**Background**

Families with hard floors and short carpets want daily floor care without carrying a machine about. We make small appliances, with our own moulding, stamping and assembly lines, and buy in motors, cells and sensors. We need a robot vacuum cleaner that also wipes the floor, and a charging dock for it. We plan 100,000 sets a year.

**Goals**

- Suction up to 5,000 Pa, at no more than 45 W from a 14.4 V battery.
- 2.3 hours of running at the lowest suction, and a recharge within 6 hours.
- Travel at 0.25 m/s or faster, and find its way round several rooms.
- Cross door thresholds 15 mm high.
- Hold at least 250 ml of dust and 150 ml of water.
- Sweep along skirting boards and into corners.
- Let the user empty dust and refill water without tools and without turning the robot over.

**Constraints**

- It must pass under furniture with a 95 mm gap. The body may be at most 370 mm across, soft bristles aside.
- Robot and dock together, dry: at most 3.2 kg.
- The dock stands against a wall within 170 mm width, 80 mm depth and 110 mm height, its supply plug aside.
- The dock is fed by our stock mains adaptor: 19 V, 0.6 A, with a 5.5 x 2.1 mm barrel plug.
- It works indoors among dust, hair, pet bowls and damp floors. It must stop at stairs and survive daily knocks against furniture.
- Noise at full suction: at most 70 dB(A).
- Household safety to IEC 60335-1 and 60335-2-2.
- Factory cost: at most 60 euros a set, adaptor included.

# The design

**What the floor and the battery ask**

I allow 2.6 kg for the dry robot and 0.2 kg for the dock. With water and dust the robot comes to about 2.85 kg, or 28 N. If the two driven wheels carry it all, each takes 14 N. That is my load case for the drive.

A 14.4 V pack means four lithium-ion cells in series. With 2.6 Ah it holds 14.4 x 2.6 = 37 Wh. Running for 2.3 hours leaves an average of 16 W, so the fan must idle far below its rating in that mode. At 45 W the pack lasts 37 / 45 = 0.8 hours.

**Seeing without a tower**

A turning scanner on the lid sees all round. It needs roughly 15 mm above a body that is already 83 mm high, which makes 98 mm and misses the 95 mm gap. It also adds a motor, a bearing and a cover to a 60 euro budget. I use a fixed laser module in the nose, looking through an aperture of 37 x 12.5 mm in the bumper's dark band. It is rated for 120 degrees and 4 m, so the robot must turn to look round.

**A round body in three bands**

A round body, 330 mm across, can turn on the spot beside a wall. Battery, main board and laser fill the front. The wheels and the sweeping roller lie near the middle, with the container behind them and the fan in the tail.

A container drawn out of the tail is the alternative. The fan's scroll is 67 mm across and wants the same place, directly behind the filter, and the charging plates and infrared window need the tail wall. So the container lifts out of the top. A magnet-held lid tips when its tail is pressed, and a folding bail then lifts dust and water together. Dust has about 300 ml after the filter's share, and water about 175 ml after that of the finger dish.

**Wheels that drop and climb**

Each wheel sits on a trailing arm that pivots 65 mm ahead of the axle. It can fall 27 mm. A spring pulls at a lever of about 43 mm with 10.6 N, which gives 10.6 x 43 / 65 = 7 N at the tyre. That is less than the wheel's usual load of about 10 N, so on a flat floor the arm rests on its upper stop and the body keeps its height.

At 82 rpm the 70 mm tyre runs at 0.30 m/s. A small brushed motor needs 58.8 to 1 for that. Two gear stages would ask for 92-tooth wheels; at module 0.7 that is 64 mm across, and the case round it would reach the floor. Three stages keep the case to a radius of 19.3 mm round the axle, and its lowest screw ear 14 mm clear of the floor.

In steady running 0.12 N m at 82 rpm is 1 W, from a 3 W motor. For a 15 mm step the load of 14 N acts 28.7 mm from the edge, so the wheel needs 0.40 N m; the drive gives 0.6 N m at its peak. The last mesh then carries 0.6 / 0.0161 = 37 N. Over a 4.5 mm face, with a form factor of 0.3, that is about 40 MPa in the acetal pinion, which yields near 65 MPa. Acetal runs against nylon in every mesh, on steel pins, and the output shaft has two ball bearings.

**Leading a threshold underneath**

The bumper's strip ends 16.6 mm above the floor, so a 15 mm edge passes below it and meets the sloping nose of the chassis. Sloped cheeks at the caster, skids on the battery door and a 30 degree ramp on the mop holder lead the edge on. The mass lies close to the axle, so a small roller under the tail, 1 mm off the floor, keeps the robot from rearing.

**Sweeping, with hair in mind**

The roller is 40 mm across and 154 mm long, with two rubber blades and two spiral bristle rows. Its tray floats on a pivot, and a thin bellows joins it to the container. At 1,300 rpm and 0.045 N m it takes 6.1 W from a 9 W motor. A gear train alone would put plastic teeth on a shaft at over 10,000 rpm. With the noise limit in mind, a toothed belt takes that fast stage and one gear pair follows; together they give 8.2 to 1. The guard unlatches and the roller comes out for cleaning. Caster and tail roller pull out with their pins.

One side brush at the front right throws dirt inward.

**Air and water**

A 54 mm impeller at 30,000 rpm has a tip speed of 85 m/s. Density times speed squared is 8,600 Pa, of which a good small blower can make 5,000. Its shaft takes 0.0066 N m, or 21 W. Only this motor is brushless; at its speed brushes would wear out early. The cost aim keeps brushed motors everywhere else.

The filter's face and the duct's mouth lean back by 3 degrees, so their gasket is squeezed only as the container goes home. The fan stands on rubber, and its exhaust leaves through foam and the left vent. A diaphragm pump drips up to 4 ml a minute through the mop plate, which clips on from below.

**Knocks and stairs**

The bumper slides 4 mm on sleeves. Two sprung arms return it and open a light barrier each. Six sensors watch for drops. The foremost pair looks down about 22 mm ahead of the trailing caster's contact, which is 70 ms at 0.3 m/s.

**A dock that stays at 19 V**

A self-emptying station would break both the size limit and the budget. This dock holds one board and two sprung contacts, 95 mm apart. The mains adaptor stays outside it.

**Made 100,000 times**

At this volume a mould for nearly every piece pays. Housings are ABS, infrared windows polycarbonate, guide sleeves and small rollers acetal, and gears acetal or nylon. Walls get draft, tall posts are cored from below, and most snap hooks have a window beneath them so that the mould needs no slide. Foam and rubber sheet are die-cut. Contacts and plates are stamped. Motors, fan, pump, cells, bearings, sensors and screws are bought.

**Looms, assembly and service**

Looms run along the rim, with slack at the arms, tray and bumper. Wheel modules, tray, container and bumper are built aside. The chassis takes its sensors and rollers, then tray, side brush motor, wheels, pump, exhaust duct, fan and laser. Bumper and main board follow. The upper shell is plugged in on two loops with 90 mm of slack and screwed on from below. Battery, roller and side brush go in from underneath, and can be changed there without opening the shell.

**Check against the brief**

- 95 mm gap: met, 83 mm high.
- Body width: met, 330 mm across the bumper.
- Mass: not shown yet. 2.8 kg dry is my allowance against 3.2 kg; the pieces are to be added up, and the set to be weighed.
- Suction: the fan is rated at 5,000 Pa; what reaches the roller is to be tested.
- 45 W: to be tested. All motors, pump and laser at their ratings add up to 46 W, and controllers and sensors can add 1.3 W, but the wheels run below theirs on a level floor. If the measured total stays above 45 W, a thriftier fan or roller motor is needed.
- 2.3 hours: in doubt, within an average of 16 W. Roller motor, wheels, side brush, pump and laser are rated at 18 W together, before the fan turns. The roller must run slower in that mode, and the power sum be worked out, then tested. Full suction gives only about 50 minutes.
- Recharge: to be tested. 2.6 Ah at 0.6 A takes 4.3 hours plus the taper. The adaptor leaves little to spare, so the laser sleeps meanwhile.
- Speed: met by calculation, 0.30 m/s.
- Finding its way: to be tested. The laser's narrow view costs extra turns.
- 15 mm threshold: torque suffices; grip is to be tested. Square on to the edge it takes a friction coefficient of 28.7 / 20 = 1.4, more than plain rubber gives, so the tread blocks must hook the edge. If they slip, the tyre needs deeper ones.
- Dust and water: met, about 300 and 175 ml.
- Edges and corners: edges to be tested, corners missed. The brush reaches about 7 mm past the right flank and 44 mm diagonally, so the very corner stays unswept. It lies 165 x 1.414 = 233 mm from the robot's centre, and the bristles end at 209 mm. Tufts 24 mm longer would reach into the caster, so before release the side brush and what stands round it must change, unless the buyer agrees to leave that last bit to a broom. The model doesn't have this change yet: its side brush still misses the corner.
- Emptying and refilling: met, from above and without tools.
- Dock: met, 149 x 72 x 99 mm with its contacts out.
- Adaptor: met, with a matching socket.
- Stairs and knocks: to be tested. No sensor looks down at the tail, so the robot may back up only over floor that it has just crossed. There is no separate emergency stop; the power key and the sensors halt the motors.
- Dust, hair and damp: to be tested.
- Noise and IEC safety: to be tested.
- 60 euros: not costed; bought parts, moulding and assembly have to be priced before release.

design.py (build123d, millimetres) builds the pieces and their assembly, and ends with product, the parts list, where each made piece names the folder of its shop programs. Its other words: bodies: what moves as one, the first standing still; joins: how the copies of a body hold; joints: a tree, each at 0 in the pose drawn; after: joints that move first; stops: copies that meet at the end of a range; couples: gears, screws, belts and cables; followers: pushed along until they touch; rolls: how it runs on the floor; springs: their two ends; cables: drawn only; order: each copy with the way it comes from, and how far; show: about six seconds of the product at work; along: threaded on before the wire is fixed; slings: cloth or cord fast to two bodies; limbs: a latch, tab or flap that bends as part of its piece; yearly: how many are made in a year; spec: the ratings, loads, sizes and flows of such a product; drives: what moves each axis. Part 1 of 4:

FILE: design.py
"""Robot vacuum and mop with its charging dock. The nose points to -y, the robot's left is +x."""

from functools import cache
from math import acos, asin, atan2, cos, degrees, hypot, pi, radians, sin, sqrt, tan

from build123d import *


SIDES = (1, -1)  # left, right
DRAFT = 0.6
PILOT_3, CLEAR_3, BOSS_3 = 2.3, 3.2, 6.4  # for thread-forming screws 2.9
PILOT_2, CLEAR_2, BOSS_2 = 1.7, 2.5, 4.8  # for thread-forming screws 2.2
SEAT_PRESS, PRESS, PIN_PRESS = 0.08, 0.04, 0.03  # interference of bearing seats, of journals, and of thin pins and shafts
KNURL = 0.05  # how far a knurl stands above its pin
MAGNET_D, MAGNET_H = 6, 3

# Body. Angles round it count from the nose toward the left.
RADIUS, HEIGHT = 165, 83
UNDERSIDE, FLOOR, FLAT_R, RAMP = 10, 12.5, 135, 14.5
SEAM, TAIL_R, TAIL_Y, SHOULDER_R, SHELL_WALL, SHELL_DRAFT = 20, 163.8, 18, 7, 2.8, 1
NOSE_R, NOSE_Y = 157, 5  # the wall behind the bumper is set back by the bumper's travel
NOSE_WALL_LOW, NOSE_WALL_TOP, NOSE_WINDOW = 36, 72, 96
DECK, CEILING, DECK_R, SHELF_R = 80, 77.2, 147, 151
LID_R, LID_T = 154.5, 2.5
LID_MAGNETS, MAGNET_GAP = [(s * x, y) for s in SIDES for x, y in ((85, 14), (108, 60))], 2.5  # about 2 N a pair, close to the line on which the lid tips
LID_PIVOT_Y, LID_TILT = 95, 4  # behind this line the deck falls away, so that a press on the lid's tail lifts its nose
TOWERS = [(s * x, y) for s in SIDES for x, y in ((34, -122), (79, -56), (114, 92), (66, 133))]
TOWER_SEAT, TOWER_TOP = 62, 64.5
VENT_ANGLE, VENT_Z, VENT_W, VENT_H, VENT_PITCH, VENT_SLOT, VENT_COUNT = 111.5, 57, 56, 24, 7.6, 2.9, 10
VENT_RIBS, VENT_BACK = (-27.4, -18, 0, 18, 27.4), 156
TAIL_WINDOW_Z, TAIL_WINDOW = 64, (40, 12)
PAD_Y, PAD_L, PAD_W, PAD_PIVOT, PAD_ROCK, BUTTON_Y = -95, 46, 20, CEILING - 1.5, 2.2, 13
BUTTON_BOARD, BUTTON_HOLES = (38, 48, 1.6), [(s * 15.5, t * 9) for s in SIDES for t in SIDES]
KEY_H, KEY_GAP, KEY_TRAVEL, KEY_POST = 4.3, 0.2, 0.3, 1.5  # tact switch PTS645 under a post of the pad
BUTTON_BOARD_Z = PAD_PIVOT - KEY_POST - KEY_GAP - KEY_H - BUTTON_BOARD[2]

# Bumper
BUMPER_Z, BUMPER_TOP, BUMPER_END, BUMPER_WALL, BUMPER_TRAVEL, BUMPER_DRAFT = 21, 82, 9, 2.8, 4, 0.9
FLANGE_R, FLANGE_Z = 152, 76.8
BAND_Z, BAND_H, BAND_T, BAND_ANGLE, BAND_END_GAP = 52, 33, 1.6, 76, 0.6
APERTURE_Z, APERTURE = 53.5, (37, 12.5)
RIB_Z, RIB_H, RIB_PROUD, RIB_ANGLE = 27, 3.6, 0.7, 85
STRIP_R, STRIP_SEAT, STRIP_BOSS_TOP = 160.6, 19.2, 30
STRIP_ANGLES = [s * a for s in SIDES for a in (12, 44, 74)]
BUFFER_X, END_GUIDE_X = (14, 70), 160.6
END_FLOAT, FLAG_W = 1.5, 2.8  # a knock on a flank swings the bumper about its far sleeve; 0.9 at its end opens the near light barrier
EYE_Z, EYE_ANGLES, WALL_EYE_ANGLE, EYE = 60, (20, -20), -68, (10, 8)  # two dock receivers and the wall sensor
TAB_X, TAB_Y, TAB_Z, TAB_T, TAB_W, SLEEVE_D = 47, -134, 44, 2.5, 14, 5.5
LEVER_AT, LEVER_TIP, LEVER_TAIL, LEVER_SPRING_Y = (64, -122), (18, -11), (-2, 35.5), 28
LASER_Y, LASER_EARS, LASER_SEAT = -157, (22.5, -143), 48

# Wheel modules. In the arm u runs back from the axle, v up and w outward from the middle of the tyre.
TRACK, TYRE_R, TYRE_W, HUB_R, TREAD_BLOCKS = 230, 35, 16, 31, 20
WHEEL_STAGES = ((0.5, 12, 46), (0.6, 12, 48), (0.7, 12, 46))  # module, pinion, wheel: 58.8 to 1
GEAR_SHIFT, BACKLASH = 0.3, 0.12
SPANS = [m * (pinion + wheel) / 2 for m, pinion, wheel in WHEEL_STAGES]
MOTOR_U, FIRST_U, SECOND_U = -sum(SPANS), -sum(SPANS[1:]), -SPANS[2]
CASE_W, CASE_FLOOR, CASE_RIM, CASE_WALL, CASE_R, CUP_R = 8.8, 10.3, 19.7, 1.6, 19.3, 13.9
CASE_EARS = ((-38, 16.6), (-29, -18), (20.8, 0))
ARM_PIVOT, ARM_DROP, HORN = (-65, 22), 23.5, (-55, 30)  # the pivot as y and z
CARRIER_SEAT, CARRIER_EARS = ARM_PIVOT[1], ((0, -84), (-2, 48), (21, 38))
SWITCH_Z, ANCHOR = 54, (28, 66)
SPRING_W, HEX_AF, HUB_SEAT = CASE_RIM + 1.5, 6.5, -4.7

# Roller module. Its pieces have their origin on the roller's axis.
ROLLER_Y, ROLLER_R, ROLLER_HALF, CORE_R, BLADE_SKEW, BLADE_T = -15, 20, 77, 11, 4.5, 1.5
TRAY_R, TRAY_WALL, TRAY_ENDS, TRAY_SKIRT = 21.5, 1.8, (-86, 82), -13.5
TRAY_PIVOT, TRAY_DROP, TRAY_FLOAT, TRAY_ARM_X, CRADLE_X, CRADLE_SCREWS = -48, 1.5, 6, 65.4, 62.3, 7
TRAY_BOSS_Y, GUARD_HOOK_X, GUARD_HOOK_Y = 25.7, 50, 25
GUARD_RIB_T, GUARD_RIB_L, GUARD_RIB_H, GUARD_RIB_TAPER = 1.5, 8, 3, 8
THROAT_Y, THROAT_TOP, INLET_Z, INLET = 28, 34, 42.5, (46, 13)
ROLLER_STAGE, BELT_TEETH, BELT_SPAN, BELT_ANGLE = (0.6, 14, 40), (14, 40), 27.8, 126  # belt GT2, 112 long: 8.2 to 1 in all
IDLER_AT = tuple(ROLLER_STAGE[0] * sum(ROLLER_STAGE[1:]) / 2 * f(radians(60)) for f in (cos, sin))
ROLLER_MOTOR_AT = tuple(c + BELT_SPAN * f(radians(BELT_ANGLE)) for c, f in zip(IDLER_AT, (cos, sin)))
BELT_FLOOR, BELT_RIM, BELT_EARS = 1.8, 14.8, ((-19.8, 18), (12.4, 35.4), (16, -5.5))

# Side brush and caster
BRUSH_AT, BRUSH_ANGLE, BRUSH_ARM, BRUSH_REACH = (-95, -92), 214, 44, 76
ARM_OFFSET, ARM_Z, ARM_KNEE, ARM_SLOPE = -7, 8, 30, 20  # the arms leave the hub off its centre, and droop from a knee
SIDE_MOTOR_AT, SIDE_EARS, SIDE_SEAT = (25, -2), ((9, 16), (5, -14)), 20  # from the brush
CASTER_Y, CASTER_TRAIL, CASTER_R, FORK_R, FORK_RIM, FORK_TOP, SOCKET_TOP = -125, 6, 12, 20, 14, 29, 42
AXLE, CHEEK_X, AXLE_LIP = (2.5, 22), (8.4, 10.6), 0.2  # the pin of a roller snaps between two cheeks
TAIL_ROLLER_Y, TAIL_ROLLER_R, TAIL_ROLLER_Z, TAIL_RAMP_Y = 148, 5.5, 6.5, 132  # 1 above the floor, it keeps the robot from rearing

# Container, air and water
BIN_Y, BIN_W, BIN_L, BIN_BOTTOM, BIN_TOP, BIN_WALL, PARTITION_X = 57, 188, 58, 20, 75, 1.8, -28
BAY_W, BAY_L, BAY_WALL = 195.4, 62, 1.7
DOOR_HINGE_X, DOOR_OPEN, FILL_AT = 20, 169.5, (-80, 14)
BAIL_X, BAIL_L, BAIL_T, BAIL_OPEN = 5, 44, 2.4, 166.8  # the bail lifts between the water's weight and the drag of the seals
RIB_TOP, RIB_RAMP = 71, 20  # the ribs of the bay lead the container in
FILTER_X, FILTER_Z, FILTER, FILTER_DEPTH, FILTER_SEAT = 29, 57, (94, 26), 16, 28.3
DUCT_Y, DUCT_Z, DUCT_EARS, DUCT_FLANGE = 90.6, 44, ((-36, 116), (58, 122)), 2.6
SEAL_WEDGE, OUTLET_GASKET_T, OUTLET_SQUEEZE = 3, 4, 1.1  # the filter's face and the duct's mouth lean back, and meet only as the container goes home
FILTER_TAB_X, FILTER_TAB = -54.5, (14, 10)
FAN_AT, SCROLL_OFFSET, SCROLL_R, FAN_Z, FAN_SEAT = (8, 128), (-2, -2), 33.5, (21, 41.5), 28
SNOUT_L, SNOUT_W = 44, 17
EXHAUST_Z, EXHAUST_T, EXHAUST_SCREW, EXHAUST_FOAM_T = 39.1, 1.6, (122, 74), 5
MOUNT_T, MOUNT_SQUEEZE, FAN_EAR_T, SPIGOT_D = 1.5, 0.25, 1.7, 5.8
SPIGOT_TOP = FAN_SEAT + 2 * (MOUNT_T - MOUNT_SQUEEZE) + FAN_EAR_T
FAN_EARS = [(FAN_AT[0] + SCROLL_OFFSET[0] + 39 * cos(radians(a)), FAN_AT[1] + SCROLL_OFFSET[1] + 39 * sin(radians(a))) for a in (20, 140, 220)]
PUMP_AT, PUMP_EAR_X, PUMP_SEAT, PUMP_PORT_X, TUBE_Z = (-62, 108), 16, 22, 4, 15.5
VALVE_AT, DRIP_AT = (PUMP_AT[0] - PUMP_PORT_X, 72), (0, 70)
MOP_R, MOP_Y, MOP_Z, MOP_CATCH, MOP_BARB, MOP_HOOK_W = 155, 44, 5, 20, 1.4, 10
MOP_HOOKS, MOP_PEG, MOP_PEG_D = ((110, 68), (46, 123)), (92, 64), 5
MOP_SKID_Z, MOP_RAMP, CLOTH_Y, CLOTH_T = 1.6, 30, 59.5, 6  # the floor presses the cloth's nap by 1
HOOK_TAPE, HOOK_TAPE_AT, HOOK_TAPE_SUNK = (150, 16, 1), (0, 102), 1
MOP_MAGNET, BIN_MAGNET, REED_OFFSET = (30, 62), (62, 62), -6  # a pole faces one blade of its reed, not the gap

# Battery, main board and cliff sensors
BATTERY_Y, BATTERY, BATTERY_ROOF, DOOR_SEAT, DOOR_SCREW_X, DOOR = -78, (68, 37, 37), 52, 14.5, 43, (97, 53)
PLUG_ROOM, PACK_PLAY, SKID_X, SKID_Z = 7, (0.8, 0.5), 30, 5
DOOR_Y, PACK_SOCKET_Z, TAIL_SOCKET_AT = BATTERY_Y + PLUG_ROOM / 2, 34, (-82.5, 57)
BOARD_Y, BOARD_Z, BOARD = -80, 57, (134, 68, 1.6)
BOARD_HOLES = [(s * x, y) for s in SIDES for x, y in ((50, -28), (54, 29.5))]
SOCKETS = {"left wheel": (62, 13), "right wheel": (-62, 13), "left cliffs": (62, -19), "right cliffs": (-62, -19),  # JST PH and XH, round the board's edge
           "roller": (45.2, 29.5), "battery": (32.8, 29), "fan": (17.8, 29.5), "tail": (0, 29.5), "pump": (-18, 29.5), "reeds": (-28, 29.5), "side brush": (-41, 29.5),
           "laser": (25.6, -29.5), "buttons": (38.5, -29.5), "bumper": (-35, -29.5)}
CLIFF, CLIFF_SEAT = (16, 7), 19
CLIFFS = ((NOSE_Y, 150, 13.5), (NOSE_Y, 150, 46), (0, 154, 102.5))  # centre, radius and angle of the sensors ahead of the caster, ahead of a wheel, and between wheel and mop

# Dock
DOCK_Y, DOCK_W, DOCK_D, DOCK_H, DOCK_CORNER, DOCK_WALL = 203, 149, 51, 99, 15, 2.2
DOCK_FOOT, DOCK_FLOOR, DOCK_LIP, DOCK_ROOF, DOCK_SPLIT = 1, 3.2, 4.5, 96.7, -4
CONTACT_X, CONTACT_Z, FIN_H, FIN_T, FIN_TRAVEL, STRIP_T = 47.5, 67, 27, 4.4, 4, 0.3
PLATE_W, PLATE_H, PLATE_TAB = 12, 22, 5
JACK_Y, JACK_Z = 4, 13
DOCK_TOWERS, DOCK_POSTS, DOCK_BOARD_Z, DOCK_BOARD = ((22, 15), (-22, 15)), ((27, -6), (-27, -6)), 58, (64, 24, 1.6)
DOCK_FEET, DOCK_BULKHEAD = [(s * 58, t * 14) for s in SIDES for t in SIDES], 5


# ---------------------------------------------------------------- features that many pieces share

def lean(height, draft=DRAFT):
    return abs(height) * tan(radians(draft))


def round_body(radius, angle, z=0):
    """A frame on the body at an angle from the nose: z outward, y up."""
    out = Vector(sin(radians(angle)), -cos(radians(angle)))
    return Plane(out * radius + Vector(0, 0, z), x_dir=(-out.Y, out.X), z_dir=out)


def polar(radius, angle):
    return tuple(round_body(radius, angle).origin)[:2]


def rect(x0, x1, y0, y1, r=0):
    with BuildSketch() as outline:
        with Locations(((x0 + x1) / 2, (y0 + y1) / 2)):
            Rectangle(abs(x1 - x0), abs(y1 - y0))
        if r:
            fillet(outline.vertices(), r)
    return outline.sketch


def centred(w, l, r=0):
    return rect(-w / 2, w / 2, -l / 2, l / 2, r)


def stadium(length, width, turn=0):
    with BuildSketch() as outline:
        SlotOverall(length, width, rotation=turn)
    return outline.sketch


def polygon(*points):
    face = Face(Wire.make_polygon(points))
    return Sketch([face if face.normal_at().Z > 0 else -face])


def hexagon(across_flats):
    with BuildSketch() as outline:
        RegularPolygon(across_flats / 2, 6, major_radius=False)
    return outline.sketch


def knurl(d):
    return polygon(*(polar(d / 2 + KNURL * SIDES[k % 2], 15 * k) for k in range(24)))


def hull(*circles, grow=0):
    """The outline round circles (x, y, r), listed anticlockwise."""
    pairs = zip(circles, circles[1:] + circles[:1])
    normals = [degrees(atan2(b[1] - a[1], b[0] - a[0]) - acos((a[2] - b[2]) / hypot(b[0] - a[0], b[1] - a[1]))) for a, b in pairs]
    with BuildSketch() as outline:
        with BuildLine():
            arcs = [CenterArc((x, y), r + grow, normals[k - 1], (normals[k] - normals[k - 1]) % 360) for k, (x, y, r) in enumerate(circles)]
            for a, b in zip(arcs, arcs[1:] + arcs[:1]):
                Line(a @ 1, b @ 0)
        make_face()
    return outline.sketch


def gear_outline(module, teeth, shift, phase=0):
    """Involute teeth of 20 degrees; phase counts in pitches."""
    angle, pitch = radians(20), module * teeth / 2
    base, tip, root = pitch * cos(angle), pitch + module * (1 + shift), pitch - module * (1.25 - shift)
    start = max(base, root)

    def flank(k, side, r):
        roll = acos(min(base / r, 1))
        half = (pi / 2 + 2 * shift * tan(angle) - BACKLASH / module / 2) / teeth + tan(angle) - angle - tan(roll) + roll
        turn = 2 * pi * (k + phase) / teeth + side * half
        return r * cos(turn), r * sin(turn)

    edges = []
    for k in range(teeth):
        for side in SIDES:
            edges.append(Edge.make_three_point_arc(*(flank(k, side, r) for r in (start, (start + tip) / 2, tip))))
            if root < base:
                edges.append(Edge.make_line(flank(k, side, root), flank(k, side, base)))
        edges += [Edge.make_line(flank(k, -1, tip), flank(k, 1, tip)), Edge.make_line(flank(k, 1, root), flank(k + 1, -1, root))]
    return Sketch([Face(Wire(edges))])


class Slab(BasePartObject):
    """An outline on a plane, extruded straight from z0 to z1."""

    def __init__(self, outline, z0, z1, plane=Plane.XY, mode=Mode.ADD):
        solids = [Solid.extrude(face.moved(Pos(0, 0, z0)), (0, 0, z1 - z0)).moved(plane.location) for face in outline.faces()]
        super().__init__(Part(solids), mode=mode)


class Drafted(BasePartObject):
    """An outline extruded from root to tip, narrowing by the draft. It has its true size at the tip, or at the height true."""

    def __init__(self, outline, root, tip, true=None, draft=DRAFT, plane=Plane.XY, mode=Mode.ADD):
        neutral = Plane((0, 0, tip if true is None else true), z_dir=(0, 0, tip - root))
        solids = []
        for face in outline.faces():
            prism = Solid.extrude(face.moved(Pos(0, 0, root)), (0, 0, tip - root))
            walls = [f for f in prism.faces() if abs(f.normal_at().Z) < 0.5]
            solids.append(prism.draft(walls, neutral, draft).moved(plane.location))
        super().__init__(Part(solids), mode=mode)


class Post(BasePartObject):
    """A round boss or cored hole with draft, d across at its tip."""

    def __init__(self, d, root, tip, draft=DRAFT, mode=Mode.ADD):
        cone = Solid.make_cone(d / 2 + lean(tip - root, draft), d / 2, abs(tip - root), Plane((0, 0, root), x_dir=(1, 0, 0), z_dir=(0, 0, tip - root)))
        super().__init__(Part([cone]), mode=mode)


class BearingSeat(BasePartObject):
    """A press fit next to its shoulder, and a cone from there to its mouth that leads the bearing in."""

    def __init__(self, d, shoulder, mouth, mode=Mode.SUBTRACT):
        grip = shoulder + (2.8 if mouth > shoulder else -2.8)
        with BuildPart() as seat:
            Pin(d - SEAT_PRESS, shoulder, grip)
            Post(d - SEAT_PRESS, mouth, grip, draft=3)
        super().__init__(seat.part, mode=mode)


class Pin(BasePartObject):
    """A plain cylinder along the plane's z."""

    def __init__(self, d, z0, z1, plane=Plane.XY, mode=Mode.ADD):
        super().__init__(Part([Solid.make_cylinder(d / 2, abs(z1 - z0), plane.offset(min(z0, z1)))]), mode=mode)


class Turned(BasePartObject):
    """A profile of (r, z) points turned about z, all round or over an arc that is centred on the nose. A third number rounds a corner."""

    def __init__(self, *profile, arc=360, mode=Mode.ADD):
        face = Face(Wire.make_polygon([(r, 0, z) for r, z, *_ in profile]))
        for r, z, blend in (point for point in profile if len(point) > 2):
            face = face.fillet_2d(blend, [face.vertices().sort_by_distance((r, 0, z))[0]])
        super().__init__(Part([Solid.revolve(face, arc, Axis.Z).rotate(Axis.Z, -90 - arc / 2 if arc < 360 else 90)]), mode=mode)


class SnapHook(BasePartObject):
    """An upright arm on x = 0 whose barb points to -x, and bears on an edge 0.2 away at the height catch.
    A pull lets it go by its slope of 45 degrees."""

    def __init__(self, root, catch, width, barb, mode=Mode.ADD):
        heel, nose = catch - 0.2, catch - 0.2 + barb
        top = nose + 0.8 + 2 * barb
        with BuildPart() as hook:
            Slab(polygon((lean(heel - root), root), (1.7, root), (1.1, top), (0.1, top), (-barb, nose + 0.5), (-barb, nose), (0, heel)), -width, width, Plane.XZ)
            Drafted(rect(-3, 3, -width / 2, width / 2), root, top, true=root, mode=Mode.INTERSECT)
        super().__init__(hook.part, mode=mode)


CUT, KEEP = Mode.SUBTRACT, Mode.INTERSECT
ALONG_Y = Plane((0, 0, 0), x_dir=(-1, 0, 0), z_dir=(0, 1, 0))  # y is up


def axle_slots():
    """The seats of a roller's pin along x: open downward, and blind at both ends."""
    with BuildPart() as slots:
        Slab(arch(AXLE[0] / 2 + 0.03, -8), -AXLE[1] / 2 - 0.2, AXLE[1] / 2 + 0.2, Plane.YZ)
    return slots.part


def axle_lips():
    """The lips in those seats, past which the pin snaps."""
    wall = AXLE[0] / 2 + 0.03
    with BuildPart() as lips:
        for s in SIDES:
            lip = polygon((s * (wall + 0.1), -0.3), (s * (wall - AXLE_LIP), -0.8), (s * (wall - AXLE_LIP), -1.1), (s * (wall + 0.1), -2.2))
            for t in SIDES:
                Slab(lip, t * (CHEEK_X[0] + 0.2), t * (AXLE[1] / 2 + 0.3), Plane.YZ)
    return lips.part


# ---------------------------------------------------------------- chassis, shell and lid

def tail_plan(inset=0):
    with BuildSketch() as plan:
        Circle(TAIL_R - inset)
        add(rect(-RADIUS, RADIUS, TAIL_Y + inset, RADIUS), mode=KEEP)
        fillet([v for v in plan.vertices() if v.Y < TAIL_Y + inset + 1], SHOULDER_R - inset)
    return plan.sketch


def body_plan(inset=0):
    with BuildSketch() as plan:
        with Locations((0, NOSE_Y)):
            Circle(NOSE_R - inset)
        add(rect(-RADIUS, RADIUS, -RADIUS, TAIL_Y + inset + 1), mode=KEEP)
        add(tail_plan(inset))
    return plan.sketch


def wheel_opening(side, grow=0):
    x = TRACK / 2
    corners = ((x - 11 - grow, -44), (x + 8.4, -44), (x + 8.4, -52), (x + 23, -52), (x + 27.5 + grow, -44), (x + 27.5 + grow, 31 + grow),
               (x + 10 + grow, 31 + grow), (x + 10 + grow, 41 + grow), (x - 11 - grow, 41 + grow))
    return polygon(*((side * x, y) for x, y in corners))


def dropped(y, z):
    """Where a point of a suspension arm lies when the wheel hangs."""
    turn, dy, dz = radians(ARM_DROP), y - ARM_PIVOT[0], z - ARM_PIVOT[1]
    return ARM_PIVOT[0] + dy * cos(turn) + dz * sin(turn), ARM_PIVOT[1] - dy * sin(turn) + dz * cos(turn)


def mirrored(x, y):
    return [(x, y), (-x, y)]


CARRIER_SCREWS = [(s * (TRACK / 2 + x), y) for s in SIDES for x, y in CARRIER_EARS]
BOARD_SCREWS = [(x, BOARD_Y + y) for x, y in BOARD_HOLES]
SLEEVES = mirrored(TAB_X, TAB_Y) + mirrored(*LEVER_AT)
PIVOT_Y = ROLLER_Y + TRAY_PIVOT
CAP_SCREWS = [(s * CRADLE_X, PIVOT_Y + t * CRADLE_SCREWS) for s in SIDES for t in SIDES]
SIDE_SCREWS = [(BRUSH_AT[0] + x, BRUSH_AT[1] + y) for x, y in SIDE_EARS]
PUMP_SCREWS = [(PUMP_AT[0] + s * PUMP_EAR_X, PUMP_AT[1]) for s in SIDES]
CLIFF_PLACES = [Pos(0, y) * Location((*polar(r, s * a), 0), s * a) for s in SIDES for y, r, a in CLIFFS]
SPRING_SEAT_X, SPRING_Y, SPRING_Z = BATTERY[0] / 2 + 5.1, LEVER_AT[1] + LEVER_SPRING_Y, TAB_Z + TAB_T / 2
BAY_FRONT, BAY_BACK = BIN_Y - BAY_L / 2, BIN_Y + BAY_L / 2
BUTTON_SCREWS = [(x, PAD_Y + y) for x, y in BUTTON_HOLES]
TAIL_AXLE = Pos(0, TAIL_ROLLER_Y, TAIL_ROLLER_Z)


def bay_rib(play, wall):
    """x runs from the container's side to the bay's wall, into which the rib's top is ramped."""
    with BuildPart() as rib:
        Drafted(rect(play, wall + 0.4, -0.5, 0.5), UNDERSIDE, RIB_TOP, true=BIN_TOP)
        Slab(polygon((wall, RIB_TOP), (-1, RIB_TOP), (-1, RIB_TOP - (wall + 1) / tan(radians(RIB_RAMP)))), -2, 2, Plane.XZ, mode=CUT)
    return rib.part


def tail_cheeks():
    """They carry the tail roller, and their slopes ride over a threshold's edge."""
    root, foot = UNDERSIDE + 5.5, TAIL_ROLLER_Z - 3
    with BuildPart() as cheeks:
        for s in SIDES:
            Drafted(rect(s * CHEEK_X[0], s * CHEEK_X[1], TAIL_RAMP_Y - 1, TAIL_ROLLER_Y + 4), root, foot)
            Drafted(rect(s * (CHEEK_X[1] - 1), s * (AXLE[1] / 2 + 1.3), TAIL_ROLLER_Y - 3, TAIL_ROLLER_Y + 3), root, foot)
        side = polygon((TAIL_RAMP_Y - 2, UNDERSIDE + 1), (TAIL_ROLLER_Y - 4, foot), (TAIL_ROLLER_Y + 5, foot), (TAIL_ROLLER_Y + 5, root))
        Slab(side, -AXLE[1], AXLE[1], Plane.YZ, mode=KEEP)
        add(TAIL_AXLE * axle_slots(), mode=CUT)
    return cheeks.part


@cache
def chassis_blank():
    """The tub that carries everything."""
    sunk, ramp = UNDERSIDE - 1, (RADIUS + 5 - FLAT_R) * tan(radians(RAMP))
    tall_posts = ((BOARD_SCREWS, BOARD_Z, BOSS_3), (SLEEVES, TAB_Z - 0.2, BOSS_3 + 1.2), (FAN_EARS, SPIGOT_TOP, SPIGOT_D), (DUCT_EARS, DUCT_Z, BOSS_3),
                  (mirrored(*LASER_EARS), LASER_SEAT, BOSS_3), ([EXHAUST_SCREW], EXHAUST_Z, BOSS_3))
    small_posts = ((CAP_SCREWS, ROLLER_R), (SIDE_SCREWS, SIDE_SEAT), (PUMP_SCREWS, PUMP_SEAT))
    door_screws = mirrored(DOOR_SCREW_X, DOOR_Y)
    stop_y, stop_z = dropped(MOTOR_U, TYRE_R)
    with BuildPart() as chassis:
        Drafted(body_plan(), SEAM, sunk, true=SEAM)
        with BuildPart(mode=CUT):
            Drafted(body_plan(SHELL_WALL), SEAM + 1, sunk, true=SEAM)
            Turned((0, FLOOR), (FLAT_R, FLOOR), (RADIUS + 5, FLOOR + ramp), (RADIUS + 5, SEAM + 3), (0, SEAM + 3), mode=KEEP)
        with BuildPart():  # the wall behind the bumper
            thin = lean(NOSE_WALL_TOP - SEAM)
            with Locations((0, NOSE_Y)):
                Turned((NOSE_R - SHELL_WALL, SEAM), (NOSE_R, SEAM), (NOSE_R - thin, NOSE_WALL_TOP), (NOSE_R - SHELL_WALL + thin, NOSE_WALL_TOP))
            Drafted(rect(-RADIUS, RADIUS, TAIL_Y - 0.4, RADIUS + 5), HEIGHT, SEAM - 1, mode=CUT)
            Drafted(rect(-NOSE_WINDOW, NOSE_WINDOW, -RADIUS, 0), HEIGHT, NOSE_WALL_LOW, draft=3, mode=CUT)
            with Locations(*(Location((0, NOSE_Y, 0), s * 86) for s in SIDES)):  # the bumper's ends slide on these pads
                Turned((NOSE_R - SHELL_WALL + thin, NOSE_WALL_TOP), (NOSE_R - thin, NOSE_WALL_TOP), (NOSE_R - thin - 0.1, FLANGE_Z), (NOSE_R - SHELL_WALL + thin + 0.1, FLANGE_Z), arc=5)
            for s in SIDES:  # and its strip under these ledges
                Slab(rect(s * (NOSE_R - 2), s * END_GUIDE_X, -14, -6), SEAM, SEAM + 2.5)
        with Locations((0, NOSE_Y)):  # backs the bevel under the nose
            Turned((NOSE_R - 11, FLOOR + 0.5), (NOSE_R - 1.5, FLOOR + 0.5), (NOSE_R - 1.5, SEAM - 0.8), (NOSE_R - 11, FLOOR + 1.4), arc=140)
        with BuildPart():  # the container's bay: notches for inlet, duct and tubes, and ribs that carry and centre it
            with Locations((0, BIN_Y)):
                Drafted(centred(BAY_W + 2 * BAY_WALL, BAY_L + 2 * BAY_WALL, 6.3), sunk, CEILING)
                Drafted(centred(BAY_W, BAY_L, 5), CEILING + 1, FLOOR, true=CEILING, mode=CUT)
            Drafted(rect(-28, 28, BAY_FRONT - 5, BAY_FRONT + 5), DECK, INLET_Z - 11, mode=CUT)
            Drafted(rect(FILTER_X + FILTER_TAB_X - 3, FILTER_X + 53, BAY_BACK - 5, BAY_BACK + 5), DECK, FILTER_Z - 18, mode=CUT)
            Drafted(rect(PUMP_AT[0] - 10, PUMP_AT[0] + 10, BAY_BACK - 5, BAY_BACK + 5), DECK, FLOOR, mode=CUT)
            for x, y in ((-84, BAY_BACK), (-40, BIN_Y), (46, BIN_Y - 8), (84, BAY_BACK)):
                Drafted(rect(x - 0.7, x + 0.7, BAY_FRONT, y), sunk, BIN_BOTTOM)
            with Locations(*(Location((s * BIN_W / 2, BIN_Y + t * 18, 0), 90 - s * 90) for s in SIDES for t in SIDES)):
                add(bay_rib(0.3, (BAY_W - BIN_W) / 2))
            for x, way, play in ((-70, -1, 0.1), (70, -1, 0.1), (-40, 1, 0.2), (87, 1, 0.2)):  # they hold it against both seals
                with Locations(Location((x, BIN_Y + way * BIN_L / 2, 0), way * 90)):
                    add(bay_rib(play, (BAY_L - BIN_L) / 2))
        with BuildPart():  # webs that brace the posts of the fan duct
            for (x, y), end in zip(DUCT_EARS, (BAY_BACK + 1, DUCT_EARS[1][1] + 15)):
                Drafted(rect(x - 0.55, x + 0.55, y, end), sunk, DUCT_Z - 6)
        with BuildPart():  # one side: wheel well, stop of the hanging arm, cradle and lower stop of the roller tray, catches of the mop
            Drafted(wheel_opening(1, 2) & rect(0, RADIUS, -33, RADIUS), sunk, CARRIER_SEAT)
            Drafted(rect(TRACK / 2 - 7, TRACK / 2 + 8, stop_y - 1, stop_y + 1), sunk, stop_z - CUP_R)
            Drafted(rect(TRACK / 2 - 0.9, TRACK / 2 + 0.9, CARRIER_EARS[0][1], stop_y), sunk, stop_z - CUP_R - 0.1)
            Drafted(rect(CRADLE_X - 1.6, CRADLE_X + 1.6, PIVOT_Y - CRADLE_SCREWS, PIVOT_Y + CRADLE_SCREWS), sunk, ROLLER_R)
            Pin(5.3, CRADLE_X - 3, CRADLE_X + 3, Plane.YZ.shift_origin((0, PIVOT_Y, ROLLER_R)), mode=CUT)
            Drafted(rect(TRAY_ARM_X + 0.6, TRAY_ARM_X + 5, PIVOT_Y + 13, PIVOT_Y + 15), sunk, ROLLER_R - 4 - 15 * tan(radians(TRAY_DROP)))
            with Locations(*MOP_HOOKS):
                Drafted(rect(-2.2, -0.1, -MOP_HOOK_W / 2 - 0.5, MOP_HOOK_W / 2 + 0.5), sunk, MOP_CATCH)
            for w in (TUBE_END - 5.7, CASE_W + 4.1):  # these ribs shut the arm's pivot shaft in
                Drafted(rect(TRACK / 2 + w, TRACK / 2 + w + 1.6, ARM_PIVOT[0] - 4, ARM_PIVOT[0] + 1), sunk, ARM_PIVOT[1] + 1)
            Drafted(rect(LASER_EARS[0] - 2, LASER_EARS[0] + 2, LASER_EARS[1] - 6, LASER_EARS[1]), SEAM - 6, NOSE_WALL_LOW - 1)  # ties the laser's post to the wall
            mirror(about=Plane.YZ)
        with BuildPart():  # battery bay with the seats of the bumper springs, caster well, pockets of the cliff sensors
            for y, top in ((-3.5, SPRING_Z + 3), (0, SPRING_Z - 2.6), (3.5, SPRING_Z + 3)):
                Drafted(rect(-SPRING_SEAT_X - 4, SPRING_SEAT_X + 4, SPRING_Y + y - 0.55, SPRING_Y + y + 0.55), DOOR_SEAT + 1, top)
            with Locations((0, DOOR_Y)):
                Drafted(centred(DOOR[0] + 4.6, DOOR[1] + 4.6, 6), sunk, DOOR_SEAT + 2)
                Drafted(centred(BATTERY[0] + 10, BATTERY[1] + PLUG_ROOM + 6, 2), sunk, BATTERY_ROOF + 2)
            with Locations((0, CASTER_Y)):
                Post(2 * FORK_R + 6, sunk, FORK_TOP + 3.5)
                Post(9.4, FORK_TOP, SOCKET_TOP)
                with PolarLocations(0, 6):
                    Drafted(rect(3, FORK_R + 2, -0.7, 0.7), FORK_TOP + 2, SOCKET_TOP - 1)
            with Locations(*CLIFF_PLACES):
                Drafted(centred(CLIFF[0] + 3, CLIFF[1] + 3, 1.5), sunk, CLIFF_SEAT + 8)
        with BuildPart():  # screw wells and posts
            with Locations(*TOWERS):
                Post(10.4, sunk, TOWER_TOP + 1.5)
            with Locations(VALVE_AT):
                Post(7, sunk, TUBE_Z - 2.3)
            for places, top, d in (*tall_posts, (FAN_EARS, FAN_SEAT, 9), (CARRIER_SCREWS, CARRIER_SEAT, BOSS_3), (door_screws, DOOR_SEAT + 11, BOSS_3)):
                with Locations(*places):
                    Post(d, sunk, top)
            for places, top in small_posts:
                with Locations(*places):
                    Post(BOSS_2, sunk, top)
        # the underside ramps up to the rim, to ride over thresholds
        Turned((0, 0), (RADIUS + 5, 0), (RADIUS + 5, UNDERSIDE + ramp), (FLAT_R, UNDERSIDE), (0, UNDERSIDE), mode=CUT)
        with Locations((0, NOSE_Y)):  # and its nose starts above the bumper's lower edge
            Turned((NOSE_R - 12, 0), (NOSE_R + 1, 0), (NOSE_R + 1, SEAM - 2.4), (NOSE_R - 12, UNDERSIDE + 0.6), arc=136, mode=CUT)
        with BuildPart(mode=CUT):  # openings and bays
            Drafted(wheel_opening(1), sunk, CARRIER_SEAT + 0.5, true=CARRIER_SEAT)
            with Locations(*MOP_HOOKS):
                Drafted(rect(-0.2, 3.6, -MOP_HOOK_W / 2 - 1.5, MOP_HOOK_W / 2 + 1.5), MOP_CATCH + 1, sunk, true=MOP_CATCH)
            with Locations(MOP_PEG):
                Pin(MOP_PEG_D + 0.4, sunk, FLOOR + 1)
            mirror(about=Plane.YZ)
            Slab(rect(TRAY_ENDS[0] - 8, TRAY_ENDS[1] + 18.8, ROLLER_Y - 29, ROLLER_Y + 30.5, 2), sunk, FLOOR + 1)
            with Locations((0, DOOR_Y)):
                Drafted(centred(DOOR[0] + 0.6, DOOR[1] + 0.6, 4.3), sunk, DOOR_SEAT)
                Drafted(centred(BATTERY[0] + 6, BATTERY[1] + PLUG_ROOM + 2, 1), sunk, BATTERY_ROOF)
                Drafted(rect(-7, 7, 17, 27), BATTERY_ROOF + 3, BATTERY_ROOF - 2.5)
            with Locations((0, CASTER_Y)):
                Post(2 * FORK_R + 2, sunk, FORK_TOP + 1.5)
                Pin(4.2, FORK_TOP, SOCKET_TOP)
            with Locations(*CLIFF_PLACES):
                Drafted(centred(*CLIFF), CLIFF_SEAT + 9, CLIFF_SEAT)
                Drafted(centred(CLIFF[0] - 2.6, CLIFF[1] - 2), sunk, CLIFF_SEAT + 0.5)
            with Locations(BRUSH_AT):
                Post(13, sunk, FLOOR + 3)
            with Locations(DRIP_AT):
                Pin(3.1, sunk, FLOOR + 1)
            with Locations(VALVE_AT):
                Pin(3.1, UNDERSIDE + 1.2, TUBE_Z)
        add(tail_cheeks())
        with BuildPart():  # ramped ribs that centre the battery
            for x, y, turn, play, depth in ((BATTERY[0] / 2, 0, 0, PACK_PLAY[0], 3), (16, BATTERY[1] / 2, 90, PACK_PLAY[1], PLUG_ROOM + 1), (16, -BATTERY[1] / 2, -90, PACK_PLAY[1], 1)):
                with Locations(Location((x, BATTERY_Y + y, 0), turn)):
                    Drafted(rect(play, depth + 1.2, -0.85, 0.85), BATTERY_ROOF + 0.5, DOOR_SEAT + 3, true=BATTERY_ROOF)
                    Slab(polygon((0, DOOR_SEAT + 3), (3, DOOR_SEAT + 3), (0, DOOR_SEAT + 11)), -2, 2, Plane.XZ, mode=CUT)
            mirror(about=Plane.YZ)
        with BuildPart(mode=CUT):  # screw holes; tall posts are cored from below
            with Locations(*TOWERS):
                Post(7, sunk, TOWER_SEAT)
                Pin(CLEAR_3, TOWER_SEAT, TOWER_TOP)
                Pin(BOSS_3 + 0.4, TOWER_TOP, TOWER_TOP + 2)
            for places, top, _ in tall_posts:
                with Locations(*places):
                    Pin(PILOT_3, top - 9.5, top)
                    Post(3.4, sunk, top - 11)
            with Locations(*CARRIER_SCREWS):
                Pin(PILOT_3, CARRIER_SEAT - 7.7, CARRIER_SEAT)
            with Locations(*door_screws):
                Pin(PILOT_3, DOOR_SEAT, DOOR_SEAT + 9)
            for places, top in small_posts:
                with Locations(*places):
                    Pin(PILOT_2, top - 5.4, top)
    return chassis.part


def make_chassis():
    with BuildPart() as chassis:
        add([chassis_blank(), TAIL_AXLE * axle_lips()])
    return chassis.part


def shell_radius(z):
    return TAIL_R - lean(z - SEAM, SHELL_DRAFT)


DECK_MAGNET_Z, DUCT_TOP = DECK - 2 * MAGNET_H - MAGNET_GAP, FILTER_Z + FILTER[1] / 2 + 3
DUCT_BACK = DUCT_Y + DUCT_FLANGE - lean(DUCT_TOP - DUCT_Z - 2) + 0.05
CONTACT_ANGLE = degrees(asin(CONTACT_X / shell_radius(CONTACT_Z)))
PLATE_PLACES = [round_body(shell_radius(CONTACT_Z), 180 - s * CONTACT_ANGLE, CONTACT_Z).location * Rot(-SHELL_DRAFT, 0, 0) for s in SIDES]


def ceiling(y):
    return CEILING - lean(max(y - LID_PIVOT_Y, 0), LID_TILT)


def lid_relief(radius, top):
    """The wedge that the lid's tail sweeps, under the height top."""
    with BuildPart() as wedge:
        Slab(polygon((LID_PIVOT_Y, top), (RADIUS, top - CEILING + ceiling(RADIUS)), (RADIUS, top)), -RADIUS, RADIUS, Plane.YZ)
        Post(2 * (radius - lean(6)), top, top - 6, mode=KEEP)
    return wedge.part


@cache
def shell_blank():
    """The upper shell without its side openings."""
    with BuildPart() as hollow:
        Drafted(tail_plan(SHELL_WALL), SEAM - 1, HEIGHT - SHELL_WALL, true=SEAM, draft=SHELL_DRAFT)
        Turned((0, CEILING), (LID_R + 1.8, CEILING), (LID_R + 3.6, HEIGHT - 2), (0, HEIGHT - 2), mode=CUT)
    with BuildPart() as nose:
        Turned((0, DECK), (DECK_R, DECK), (DECK_R + 0.1, NOSE_WALL_TOP + 2), (SHELF_R, NOSE_WALL_TOP + 2), (SHELF_R, NOSE_WALL_TOP),
               (DECK_R - 1.9, NOSE_WALL_TOP), (DECK_R - 2, CEILING), (0, CEILING))
        Slab(rect(-RADIUS, RADIUS, TAIL_Y + 2, RADIUS), 0, HEIGHT, mode=CUT)
    with BuildPart() as shell:
        Drafted(tail_plan(), SEAM, HEIGHT, true=SEAM, draft=SHELL_DRAFT)
        fillet(shell.edges().group_by(Axis.Z)[-1], 2.5)
        add(hollow.part, mode=CUT)
        # the lid lies in a dish; ahead of it the wall stays only as two shoulders behind the bumper's ends
        Turned((0, DECK), (LID_R + 0.6, DECK), (LID_R + 2.6, HEIGHT + 0.5), (0, HEIGHT + 0.5), mode=CUT)
        Drafted(rect(-NOSE_R + 3, NOSE_R - 3, 0, TAIL_Y + 8), SEAM - 1, NOSE_WALL_TOP, mode=CUT)
        Drafted(rect(-DECK_R + 5, DECK_R - 5, 0, TAIL_Y + 8), SEAM - 1, CEILING, mode=CUT)
        add([nose.part, lid_relief(LID_R + 1.8, CEILING)])
        for x, y in TOWERS:
            with Locations((x, y)):
                Post(BOSS_3, CEILING, TOWER_TOP)
                Pin(PILOT_3, TOWER_TOP, ceiling(y), mode=CUT)
        for x in (FILTER_X - 40, FILTER_X, FILTER_X + 40):  # these ribs back the mouth of the fan duct
            Slab(polygon((DUCT_BACK, CEILING), (DUCT_BACK, DUCT_TOP - 1.8), (DUCT_BACK + 0.8, DUCT_TOP - 2.7), (DUCT_BACK + 2, DUCT_TOP - 2.7), (DUCT_BACK + 12, CEILING)), x - 0.8, x + 0.8, Plane.YZ)
        add(lid_relief(LID_R + 0.6, DECK), mode=CUT)
        with Locations(*LID_MAGNETS):
            Post(12.4, CEILING, DECK_MAGNET_Z - 1.8)
            Post(9.4, DECK, DECK - MAGNET_H - MAGNET_GAP, draft=2, mode=CUT)
            Pin(MAGNET_D + 0.1, DECK_MAGNET_Z, DECK, mode=CUT)
        # opening for the container, and the apron that closes the bay above the inlet
        Drafted(rect(-27, 27, BAY_FRONT - 1.9, BAY_FRONT - 0.6), CEILING, INLET_Z + 17)
        with Locations((0, BIN_Y)):
            Slab(centred(BAY_W + 0.4, BAY_L + 0.4, 5.2), CEILING, DECK, mode=CUT)
        with Locations((FILTER_X, BAY_BACK)):  # room for the filter's flange and its tab
            Slab(rect(FILTER_TAB_X, FILTER[0] / 2 + 5, -2, 1.6), CEILING, DECK, mode=CUT)
            Slab(rect(FILTER_TAB_X - 3, FILTER_TAB_X + 3, -2, FILTER_TAB[1] - 1), CEILING - 1, DECK, mode=CUT)
        for s in SIDES:  # upper stops of the roller tray, over the walls of its throat
            Drafted(rect(s * 25.6, s * 27.2, -12, -4), CEILING, ROLLER_R + (THROAT_TOP + (-4 - PIVOT_Y) * sin(radians(TRAY_FLOAT))) / cos(radians(TRAY_FLOAT)))
        # button hole, the forks of the pad's pivot and the bosses of its board
        with Locations((0, PAD_Y)):
            Slab(stadium(PAD_L + 1, PAD_W + 1, 90), CEILING, DECK, mode=CUT)
            for s in SIDES:
                Slab(rect(s * (PAD_W / 2 + 2.3), s * (PAD_W / 2 + 4.3), -3.6, 3.6), CEILING, PAD_PIVOT - 1.4)
                Slab(rect(s * (PAD_W / 2 + 2), s * (PAD_W / 2 + 5), -1.6, 1.6), CEILING, PAD_PIVOT - 2, mode=CUT)
        with Locations(*BUTTON_SCREWS):
            Post(BOSS_2, CEILING, BUTTON_BOARD_Z + BUTTON_BOARD[2])
            Pin(PILOT_2, BUTTON_BOARD_Z, CEILING, mode=CUT)
    return shell.part


def vent_slots(width=VENT_SLOT):
    """The slanted slots of the left vent, from inside the wall outward."""
    aslant = sin(radians(VENT_ANGLE))  # they run along x with their slide, not square to the wall
    with BuildSketch() as slots:
        with GridLocations(VENT_PITCH * aslant, 0, VENT_COUNT, 1):
            Rectangle(3 * VENT_H, width, rotation=-degrees(atan2(1, aslant)))
        Rectangle(VENT_W * aslant, VENT_H, mode=KEEP)
        fillet(slots.vertices(), 0.9)
    with BuildPart() as vent:
        Drafted(slots.sketch, RADIUS, 130, true=150, plane=Plane.YZ.shift_origin((0, polar(shell_radius(VENT_Z) - 2, VENT_ANGLE)[1], VENT_Z)))
        Pin(2 * (shell_radius(VENT_Z) - SHELL_WALL - 0.6), SEAM, HEIGHT, mode=CUT)
    return vent.part


def tail_openings():
    """The window for the dock's beams and the slots for the tabs of the charging plates."""
    with BuildPart() as holes:
        Slab(stadium(*TAIL_WINDOW), NOSE_R - 1, RADIUS + 1, round_body(0, 180, TAIL_WINDOW_Z))
        for x in (CONTACT_X - 0.3, -CONTACT_X + 0.3):
            for s in SIDES:
                with Locations((x, 0, CONTACT_Z + s * (PLATE_H / 2 + 0.1))):
                    Slab(centred(7.5, 1.2), SHELF_R, RADIUS + 1, ALONG_Y)
    return holes.part


def vent_ribs():
    """Upright ribs behind both vents; they carry the speaker, and the exhaust foam, whose ends they shut."""
    with BuildPart() as ribs:
        with Locations(Location((0, 0, 0), VENT_ANGLE - 90)):
            for s in VENT_RIBS:
                Drafted(rect(VENT_BACK, RADIUS, s - 0.55, s + 0.55), HEIGHT - 2, VENT_Z - VENT_H / 2 - 4, true=VENT_Z)
        Post(2 * (shell_radius(HEIGHT) - SHELL_WALL + 0.8), SEAM, HEIGHT, draft=SHELL_DRAFT, mode=KEEP)
        mirror(about=Plane.YZ)
    return ribs.part


def make_upper_shell():
    with BuildPart() as shell:
        add([shell_blank(), vent_ribs()])
        add([vent_slots(), mirror(vent_slots(), Plane.YZ, mode=Mode.PRIVATE), tail_openings()], mode=CUT)
    return shell.part


def make_lid():
    with BuildPart() as lid:
        Pin(2 * LID_R, DECK, DECK + LID_T)
        fillet(lid.edges().sort_by(Axis.Z)[-1], 1.5)
        with Locations((0, PAD_Y)):
            Slab(stadium(PAD_L + 0.8, PAD_W + 0.8, 90), DECK, HEIGHT, mode=CUT)
        with Locations(*LID_MAGNETS):  # the cups of the magnets also locate the lid
            Post(8.8, DECK, DECK - MAGNET_H, draft=2)
            Pin(MAGNET_D + 0.1, DECK - MAGNET_H, DECK, mode=CUT)
    return lid.part


def make_button_pad():
    """One rocker for the power and home buttons. Its origin is on its pivot."""
    top, flange = DECK + LID_T + 0.2 - PAD_PIVOT, CEILING - (PAD_L / 2 + 2) * tan(radians(PAD_ROCK)) - PAD_PIVOT
    reach = PAD_PIVOT - BUTTON_BOARD_Z - BUTTON_BOARD[2]
    with BuildPart() as pad:
        Drafted(stadium(PAD_L, PAD_W, 90), 0, top, true=top, draft=1)
        fillet(pad.edges().group_by(Axis.Z)[-1], 0.6)
        Slab(stadium(PAD_L + 4, PAD_W + 4, 90), -0.8, flange)
        Pin(2.9, -PAD_W / 2 - 4.3, PAD_W / 2 + 4.3, Plane.YZ)
        Drafted(stadium(PAD_L - 2.8, PAD_W - 2.8, 90), -2, top - 1.6, draft=1, mode=CUT)
        with Locations((0, BUTTON_Y), (0, -BUTTON_Y)):
            Post(2.2, top - 1, -KEY_POST)
        with BuildPart():  # two runners rock on the board
            for s in SIDES:
                Drafted(rect(s * 5, s * 6.1, -2.5, 2.5), top - 1, -reach - 1)
            with BuildPart(mode=CUT):
                Slab(rect(-9, 9, -9, 9), -reach - 2, 0)
                Pin(2 * reach - 0.1, -10, 10, Plane.YZ, mode=CUT)
    return pad.part


def make_tail_window():
    """Dark pane that passes the dock's infrared beams, with its origin on the shell's axis."""
    outer = shell_radius(TAIL_WINDOW_Z)
    with BuildPart() as pane:
        Drafted(stadium(TAIL_WINDOW[0] - 0.1, TAIL_WINDOW[1] - 0.1), outer - SHELL_WALL - 1, RADIUS, true=outer - SHELL_WALL)
        Pin(2 * outer, -10, 10, Plane.XZ, mode=KEEP)
    return pane.part


def make_battery_door():
    with BuildPart() as door:
        Drafted(centred(*DOOR, 4), DOOR_SEAT, UNDERSIDE, true=DOOR_SEAT)
        Drafted(centred(DOOR[0] - 3.2, DOOR[1] - 3.2, 2.4), DOOR_SEAT + 1, FLOOR, mode=CUT)
        with Locations(*mirrored(DOOR_SCREW_X, 0)):
            Post(9.6, FLOOR, DOOR_SEAT)
            Pin(6.4, UNDERSIDE, DOOR_SEAT - 1.8, mode=CUT)
            Pin(CLEAR_3, UNDERSIDE, DOOR_SEAT, mode=CUT)
        with BuildPart():  # two skids lead a threshold's edge under the roller guard
            back = DOOR[1] / 2 - 0.5
            for s in SIDES:
                Drafted(rect(s * SKID_X - 0.9, s * SKID_X + 0.9, 0, back), UNDERSIDE, SKID_Z)
            Slab(polygon((2, UNDERSIDE), (back - 3, SKID_Z), (back + 1, SKID_Z), (back + 1, UNDERSIDE)), -DOOR[0], DOOR[0], Plane.YZ, mode=KEEP)
    return door.part

def make_charging_plate(folded=True):
    """Its tabs go through the shell and are folded over inside."""
    half, deep, r = PLATE_H / 2, SHELL_WALL + 0.05, STRIP_T
    with BuildSketch() as section:
        if folded:
            add(rect(-half - STRIP_T, half + STRIP_T, -deep - STRIP_T, STRIP_T, r + STRIP_T))
            add([rect(-half, half, -deep, 0, r), rect(-half + 2.5, half - 2.5, -deep - 1, -1)], mode=CUT)
        else:
            add(rect(-half - STRIP_T, half + STRIP_T, -20, STRIP_T, r + STRIP_T))
            add([rect(-half, half, -21, 0, r), rect(-20, 20, -22, -(deep - r + pi / 2 * (r + STRIP_T / 2) + 2.5 - r))], mode=CUT)
    with BuildPart() as plate:
        Slab(section.sketch, -PLATE_TAB / 2, PLATE_TAB / 2, Plane.YZ)
        Slab(centred(PLATE_W, PLATE_H - 2, 1), 0, STRIP_T)
    return plate.part


# ---------------------------------------------------------------- bumper

def bumper_radius(z):
    return RADIUS - lean(z - BUMPER_Z, BUMPER_DRAFT)


def band_solid(grow, depth, proud=0, longer=0):
    """The dark band's shape, with its round ends."""
    half = BAND_H / 2 + grow

    def ring(z0, z1):
        return (bumper_radius(z0) - depth, z0), (bumper_radius(z0) + proud, z0), (bumper_radius(z1) + proud, z1), (bumper_radius(z1) - depth, z1)

    with BuildSketch() as round_end:
        with Locations((longer, 0)):
            Circle(half)
        add(rect(-3, longer, -half, half))
        add(rect(-3, BAND_H, -BAND_H, BAND_H), mode=KEEP)
    with BuildPart() as ends:
        Slab(round_end.sketch, SHELF_R, RADIUS + 5, Plane.YZ.shift_origin((0, polar(RADIUS - 3, BAND_ANGLE)[1], BAND_Z)))
        mirror(about=Plane.YZ)
        Turned(*ring(BAND_Z - BAND_H, BAND_Z + BAND_H), mode=KEEP)
    with BuildPart() as band:
        Turned(*ring(BAND_Z - half, BAND_Z + half), arc=2 * BAND_ANGLE)
        add(ends.part)
    return band.part


def laser_aperture():
    with BuildPart() as aperture:
        Slab(stadium(*APERTURE), RADIUS - BAND_T - 2, RADIUS + 1, round_body(0, 0, APERTURE_Z))
    return aperture.part


def make_dark_band():
    with BuildPart() as band:
        add(band_solid(0, BAND_T))
        add(laser_aperture(), mode=CUT)
    return band.part


def tab_side(bottom):
    return polygon((-RADIUS, bottom), (TAB_Y + 6, bottom), (TAB_Y + 6, TAB_Z + TAB_T - 0.15), (-RADIUS, TAB_Z + TAB_T + 0.25))


def make_bumper():
    inner, lip = RADIUS - BUMPER_WALL, bumper_radius(BUMPER_TOP)
    with BuildPart() as bumper:
        Turned((inner, BUMPER_Z), (RADIUS, BUMPER_Z), (lip, BUMPER_TOP, 1.6), (lip - 2.5, BUMPER_TOP, 2),
               (LID_R + 3.9, DECK - 0.9, 5), (FLANGE_R, DECK - 1.4), (FLANGE_R, FLANGE_Z + 0.4), (inner - lean(FLANGE_Z - BUMPER_Z), FLANGE_Z))
        Drafted(rect(-RADIUS - 5, RADIUS + 5, BUMPER_END, RADIUS + 5), HEIGHT, BUMPER_Z - 1, mode=CUT)
        rib = bumper_radius(RIB_Z)
        Turned((rib - 1, RIB_Z - RIB_H / 2 - 0.6), (rib + RIB_PROUD, RIB_Z - RIB_H / 2 + 0.4, 0.6), (rib + RIB_PROUD, RIB_Z + RIB_H / 2 - 0.4, 0.6),
               (rib - 1, RIB_Z + RIB_H / 2 + 0.6), arc=2 * RIB_ANGLE)
        add(band_solid(0.15, BAND_T + 0.05, 1, BAND_END_GAP - 0.15), mode=CUT)
        Slab(stadium(APERTURE[0] + 11, APERTURE[1] + 9), NOSE_R, RADIUS + 1, round_body(0, 0, APERTURE_Z), mode=CUT)
        for angle in (*EYE_ANGLES, WALL_EYE_ANGLE):  # flared, so that the slides leave them
            Drafted(centred(EYE[0] + 0.2, EYE[1] + 0.2), RADIUS - 1, inner - 1, draft=24, plane=round_body(0, angle, EYE_Z), mode=CUT)
        with BuildPart():  # slotted tabs, and the pads that press the arms
            Slab(tab_side(TAB_Z), TAB_X - TAB_W / 2, TAB_X + TAB_W / 2, Plane.YZ)
            with Locations((TAB_X, TAB_Y - BUMPER_TRAVEL / 2 - 0.4)):
                Slab(stadium(BUMPER_TRAVEL + SLEEVE_D + 0.8, SLEEVE_D + 0.4, 90), TAB_Z, TAB_Z + 5, mode=CUT)
            tip_x, tip_y = LEVER_AT[0] + LEVER_TIP[0], LEVER_AT[1] + LEVER_TIP[1]
            Slab(rect(tip_x - 4, tip_x + 6, -RADIUS, tip_y - 3), TAB_Z + 1, TAB_Z + 3.5)
            Pin(2 * inner + 0.4, TAB_Z - 1, TAB_Z + 6, mode=KEEP)
            mirror(about=Plane.YZ)
        with BuildPart():  # buffers that land on the chassis and take a knock off the sleeves' posts
            for x in BUFFER_X:
                Drafted(rect(x, x + 1.6, -RADIUS, NOSE_Y - sqrt(NOSE_R ** 2 - x ** 2) - BUMPER_TRAVEL), STRIP_BOSS_TOP, BUMPER_Z)
            Pin(2 * inner + 0.4, BUMPER_Z, STRIP_BOSS_TOP, mode=KEEP)
            mirror(about=Plane.YZ)
        with Locations(*(polar(STRIP_R, a) for a in STRIP_ANGLES)):
            Post(BOSS_2 - 0.4, STRIP_BOSS_TOP, BUMPER_Z)
            Pin(PILOT_2, BUMPER_Z, STRIP_BOSS_TOP - 1.5, mode=CUT)
    return bumper.part


def make_lower_strip():
    """The bumper's bevelled lower edge, which rides up on thresholds."""
    edge = NOSE_R + END_FLOAT
    with BuildPart() as strip:
        Turned((RADIUS, BUMPER_Z), (RADIUS - 0.1, BUMPER_Z - 1.2, 2), (RADIUS - 1.6, BUMPER_Z - 2.8, 4), (edge, BUMPER_Z - 4.4), (edge, BUMPER_Z - 2.6),
               (RADIUS - 2.9, BUMPER_Z - 1.3), (RADIUS - 2.8, BUMPER_Z))
        with Locations(*(Rot(0, 0, s * 87) for s in SIDES)):  # pads under the ledges of the chassis
            Turned((edge, BUMPER_Z - 3), (RADIUS - 2.5, BUMPER_Z - 2), (RADIUS - 2.5, SEAM - 0.25), (edge + 0.05, SEAM - 0.25), arc=6)
        Slab(rect(-RADIUS - 5, RADIUS + 5, BUMPER_END, RADIUS + 5), UNDERSIDE, BUMPER_Z + 1, mode=CUT)
        with Locations(*(polar(STRIP_R, a) for a in STRIP_ANGLES)):
            Post(6.5, BUMPER_Z - 2.7, BUMPER_Z, draft=1)
            Post(4.5, UNDERSIDE, STRIP_SEAT, mode=CUT)
            Pin(CLEAR_2, UNDERSIDE, BUMPER_Z, mode=CUT)
    return strip.part


def make_guide_sleeve():
    with BuildPart() as sleeve:
        Turned((CLEAR_3 / 2, 0), (SLEEVE_D / 2 - 0.3, 0), (SLEEVE_D / 2, 0.3), (SLEEVE_D / 2, TAB_T + 0.4), (4.6, TAB_T + 0.4), (4.6, TAB_T + 1.9), (CLEAR_3 / 2, TAB_T + 1.9))
    return sleeve.part


def make_left_bumper_arm():
    """A bell crank: its spring pushes the bumper forward, and its flag opens a light barrier."""
    with BuildPart() as arm:
        Slab(hull((0, 0, 5.5), (*LEVER_TIP, 2.6)), 0, TAB_T)
        Slab(hull((0, 0, 5), (*LEVER_TAIL, 3)), 0, TAB_T)
        Slab(rect(-5, 0, LEVER_SPRING_Y - 3.5, LEVER_SPRING_Y + 3.5), 0, TAB_T)
        Slab(rect(-9, 0, LEVER_SPRING_Y - 1.2, LEVER_SPRING_Y + 1.2), 0, TAB_T)
        with Locations(LEVER_TIP):
            Post(5.9, 0, TAB_T + 2.4)
            Post(2.6, TAB_T + 2.4, 1.5, mode=CUT)
        with Locations(LEVER_TAIL):
            Drafted(centred(FLAG_W, 1.1), 1, 9)
        Pin(SLEEVE_D + 0.25, 0, TAB_T, mode=CUT)
    return arm.part


def make_right_bumper_arm():
    return mirror(make_left_bumper_arm(), Plane.YZ)


# ---------------------------------------------------------------- side brush and caster

ARM_PLACES = [Rot(0, 0, 120 * k) * Pos(0, ARM_OFFSET) for k in range(3)]


def arm_height(x):
    """Of the middle of an arm, and of its tuft where that hangs free."""
    return ARM_Z - lean(max(x - ARM_KNEE, 0), ARM_SLOPE)


def make_bristle_tuft(free=False):
    """Nylon bristles that fan out from an arm's end. Free, their tips hang 9 below the floor, which bends them flat."""
    length = BRUSH_REACH - BRUSH_ARM
    with BuildPart() as tuft:
        for out, width, thick in ((-6, 2.6, 1.4), (0.5, 2.6, 1.4), (6, 3.4, 1.4), (length / 3, 4.2, 1.4), (2 * length / 3, 8, 1.3), (length, 13, 1.2)):
            height = arm_height(BRUSH_ARM + out)
            with BuildSketch(Plane.YZ.offset(BRUSH_ARM + out)):
                with Locations((0, height if free else max(height, thick / 2))):
                    Rectangle(width, thick)
        loft(ruled=True)
        with GridLocations(0, 1.8, 1, 4):
            Slab(rect(BRUSH_ARM + 0.6 * length, BRUSH_REACH + 1, -0.12, 0.12), -BRUSH_ARM, ARM_Z, mode=CUT)
    return tuft.part


def make_side_brush():
    """Hub and three arms, moulded over their tufts."""
    with BuildSketch() as side:
        add(polygon(*((x, arm_height(x) + s * 1.4) for s in SIDES for x in (3, ARM_KNEE, BRUSH_ARM)[::s])))
        fillet([v for v in side.vertices() if abs(v.X - ARM_KNEE) < 1], 20)
    with BuildPart() as arm:
        Slab(polygon((3, -2.8), (BRUSH_ARM, -2.4), (BRUSH_ARM, 2.4), (3, 2.8)), 0, UNDERSIDE)
        Slab(side.sketch, -3, 3, Plane.XZ, mode=KEEP)
    with BuildPart() as brush:
        Turned((0, 5.6), (8.5, 5.6), (11, 6.4), (11, 9.4), (5, 9.4), (4.9, 14.4), (0, 14.4))
        with Locations(*ARM_PLACES):
            add(arm.part)
            add(make_bristle_tuft(), mode=CUT)
        Drafted(hexagon(5.15), 15, 9.4, mode=CUT)
        Pin(5, 5, 7.6, mode=CUT)
        Pin(CLEAR_2, 5, 10, mode=CUT)
    return brush.part


CASTER_AXLE = Pos(0, CASTER_TRAIL, CASTER_R)
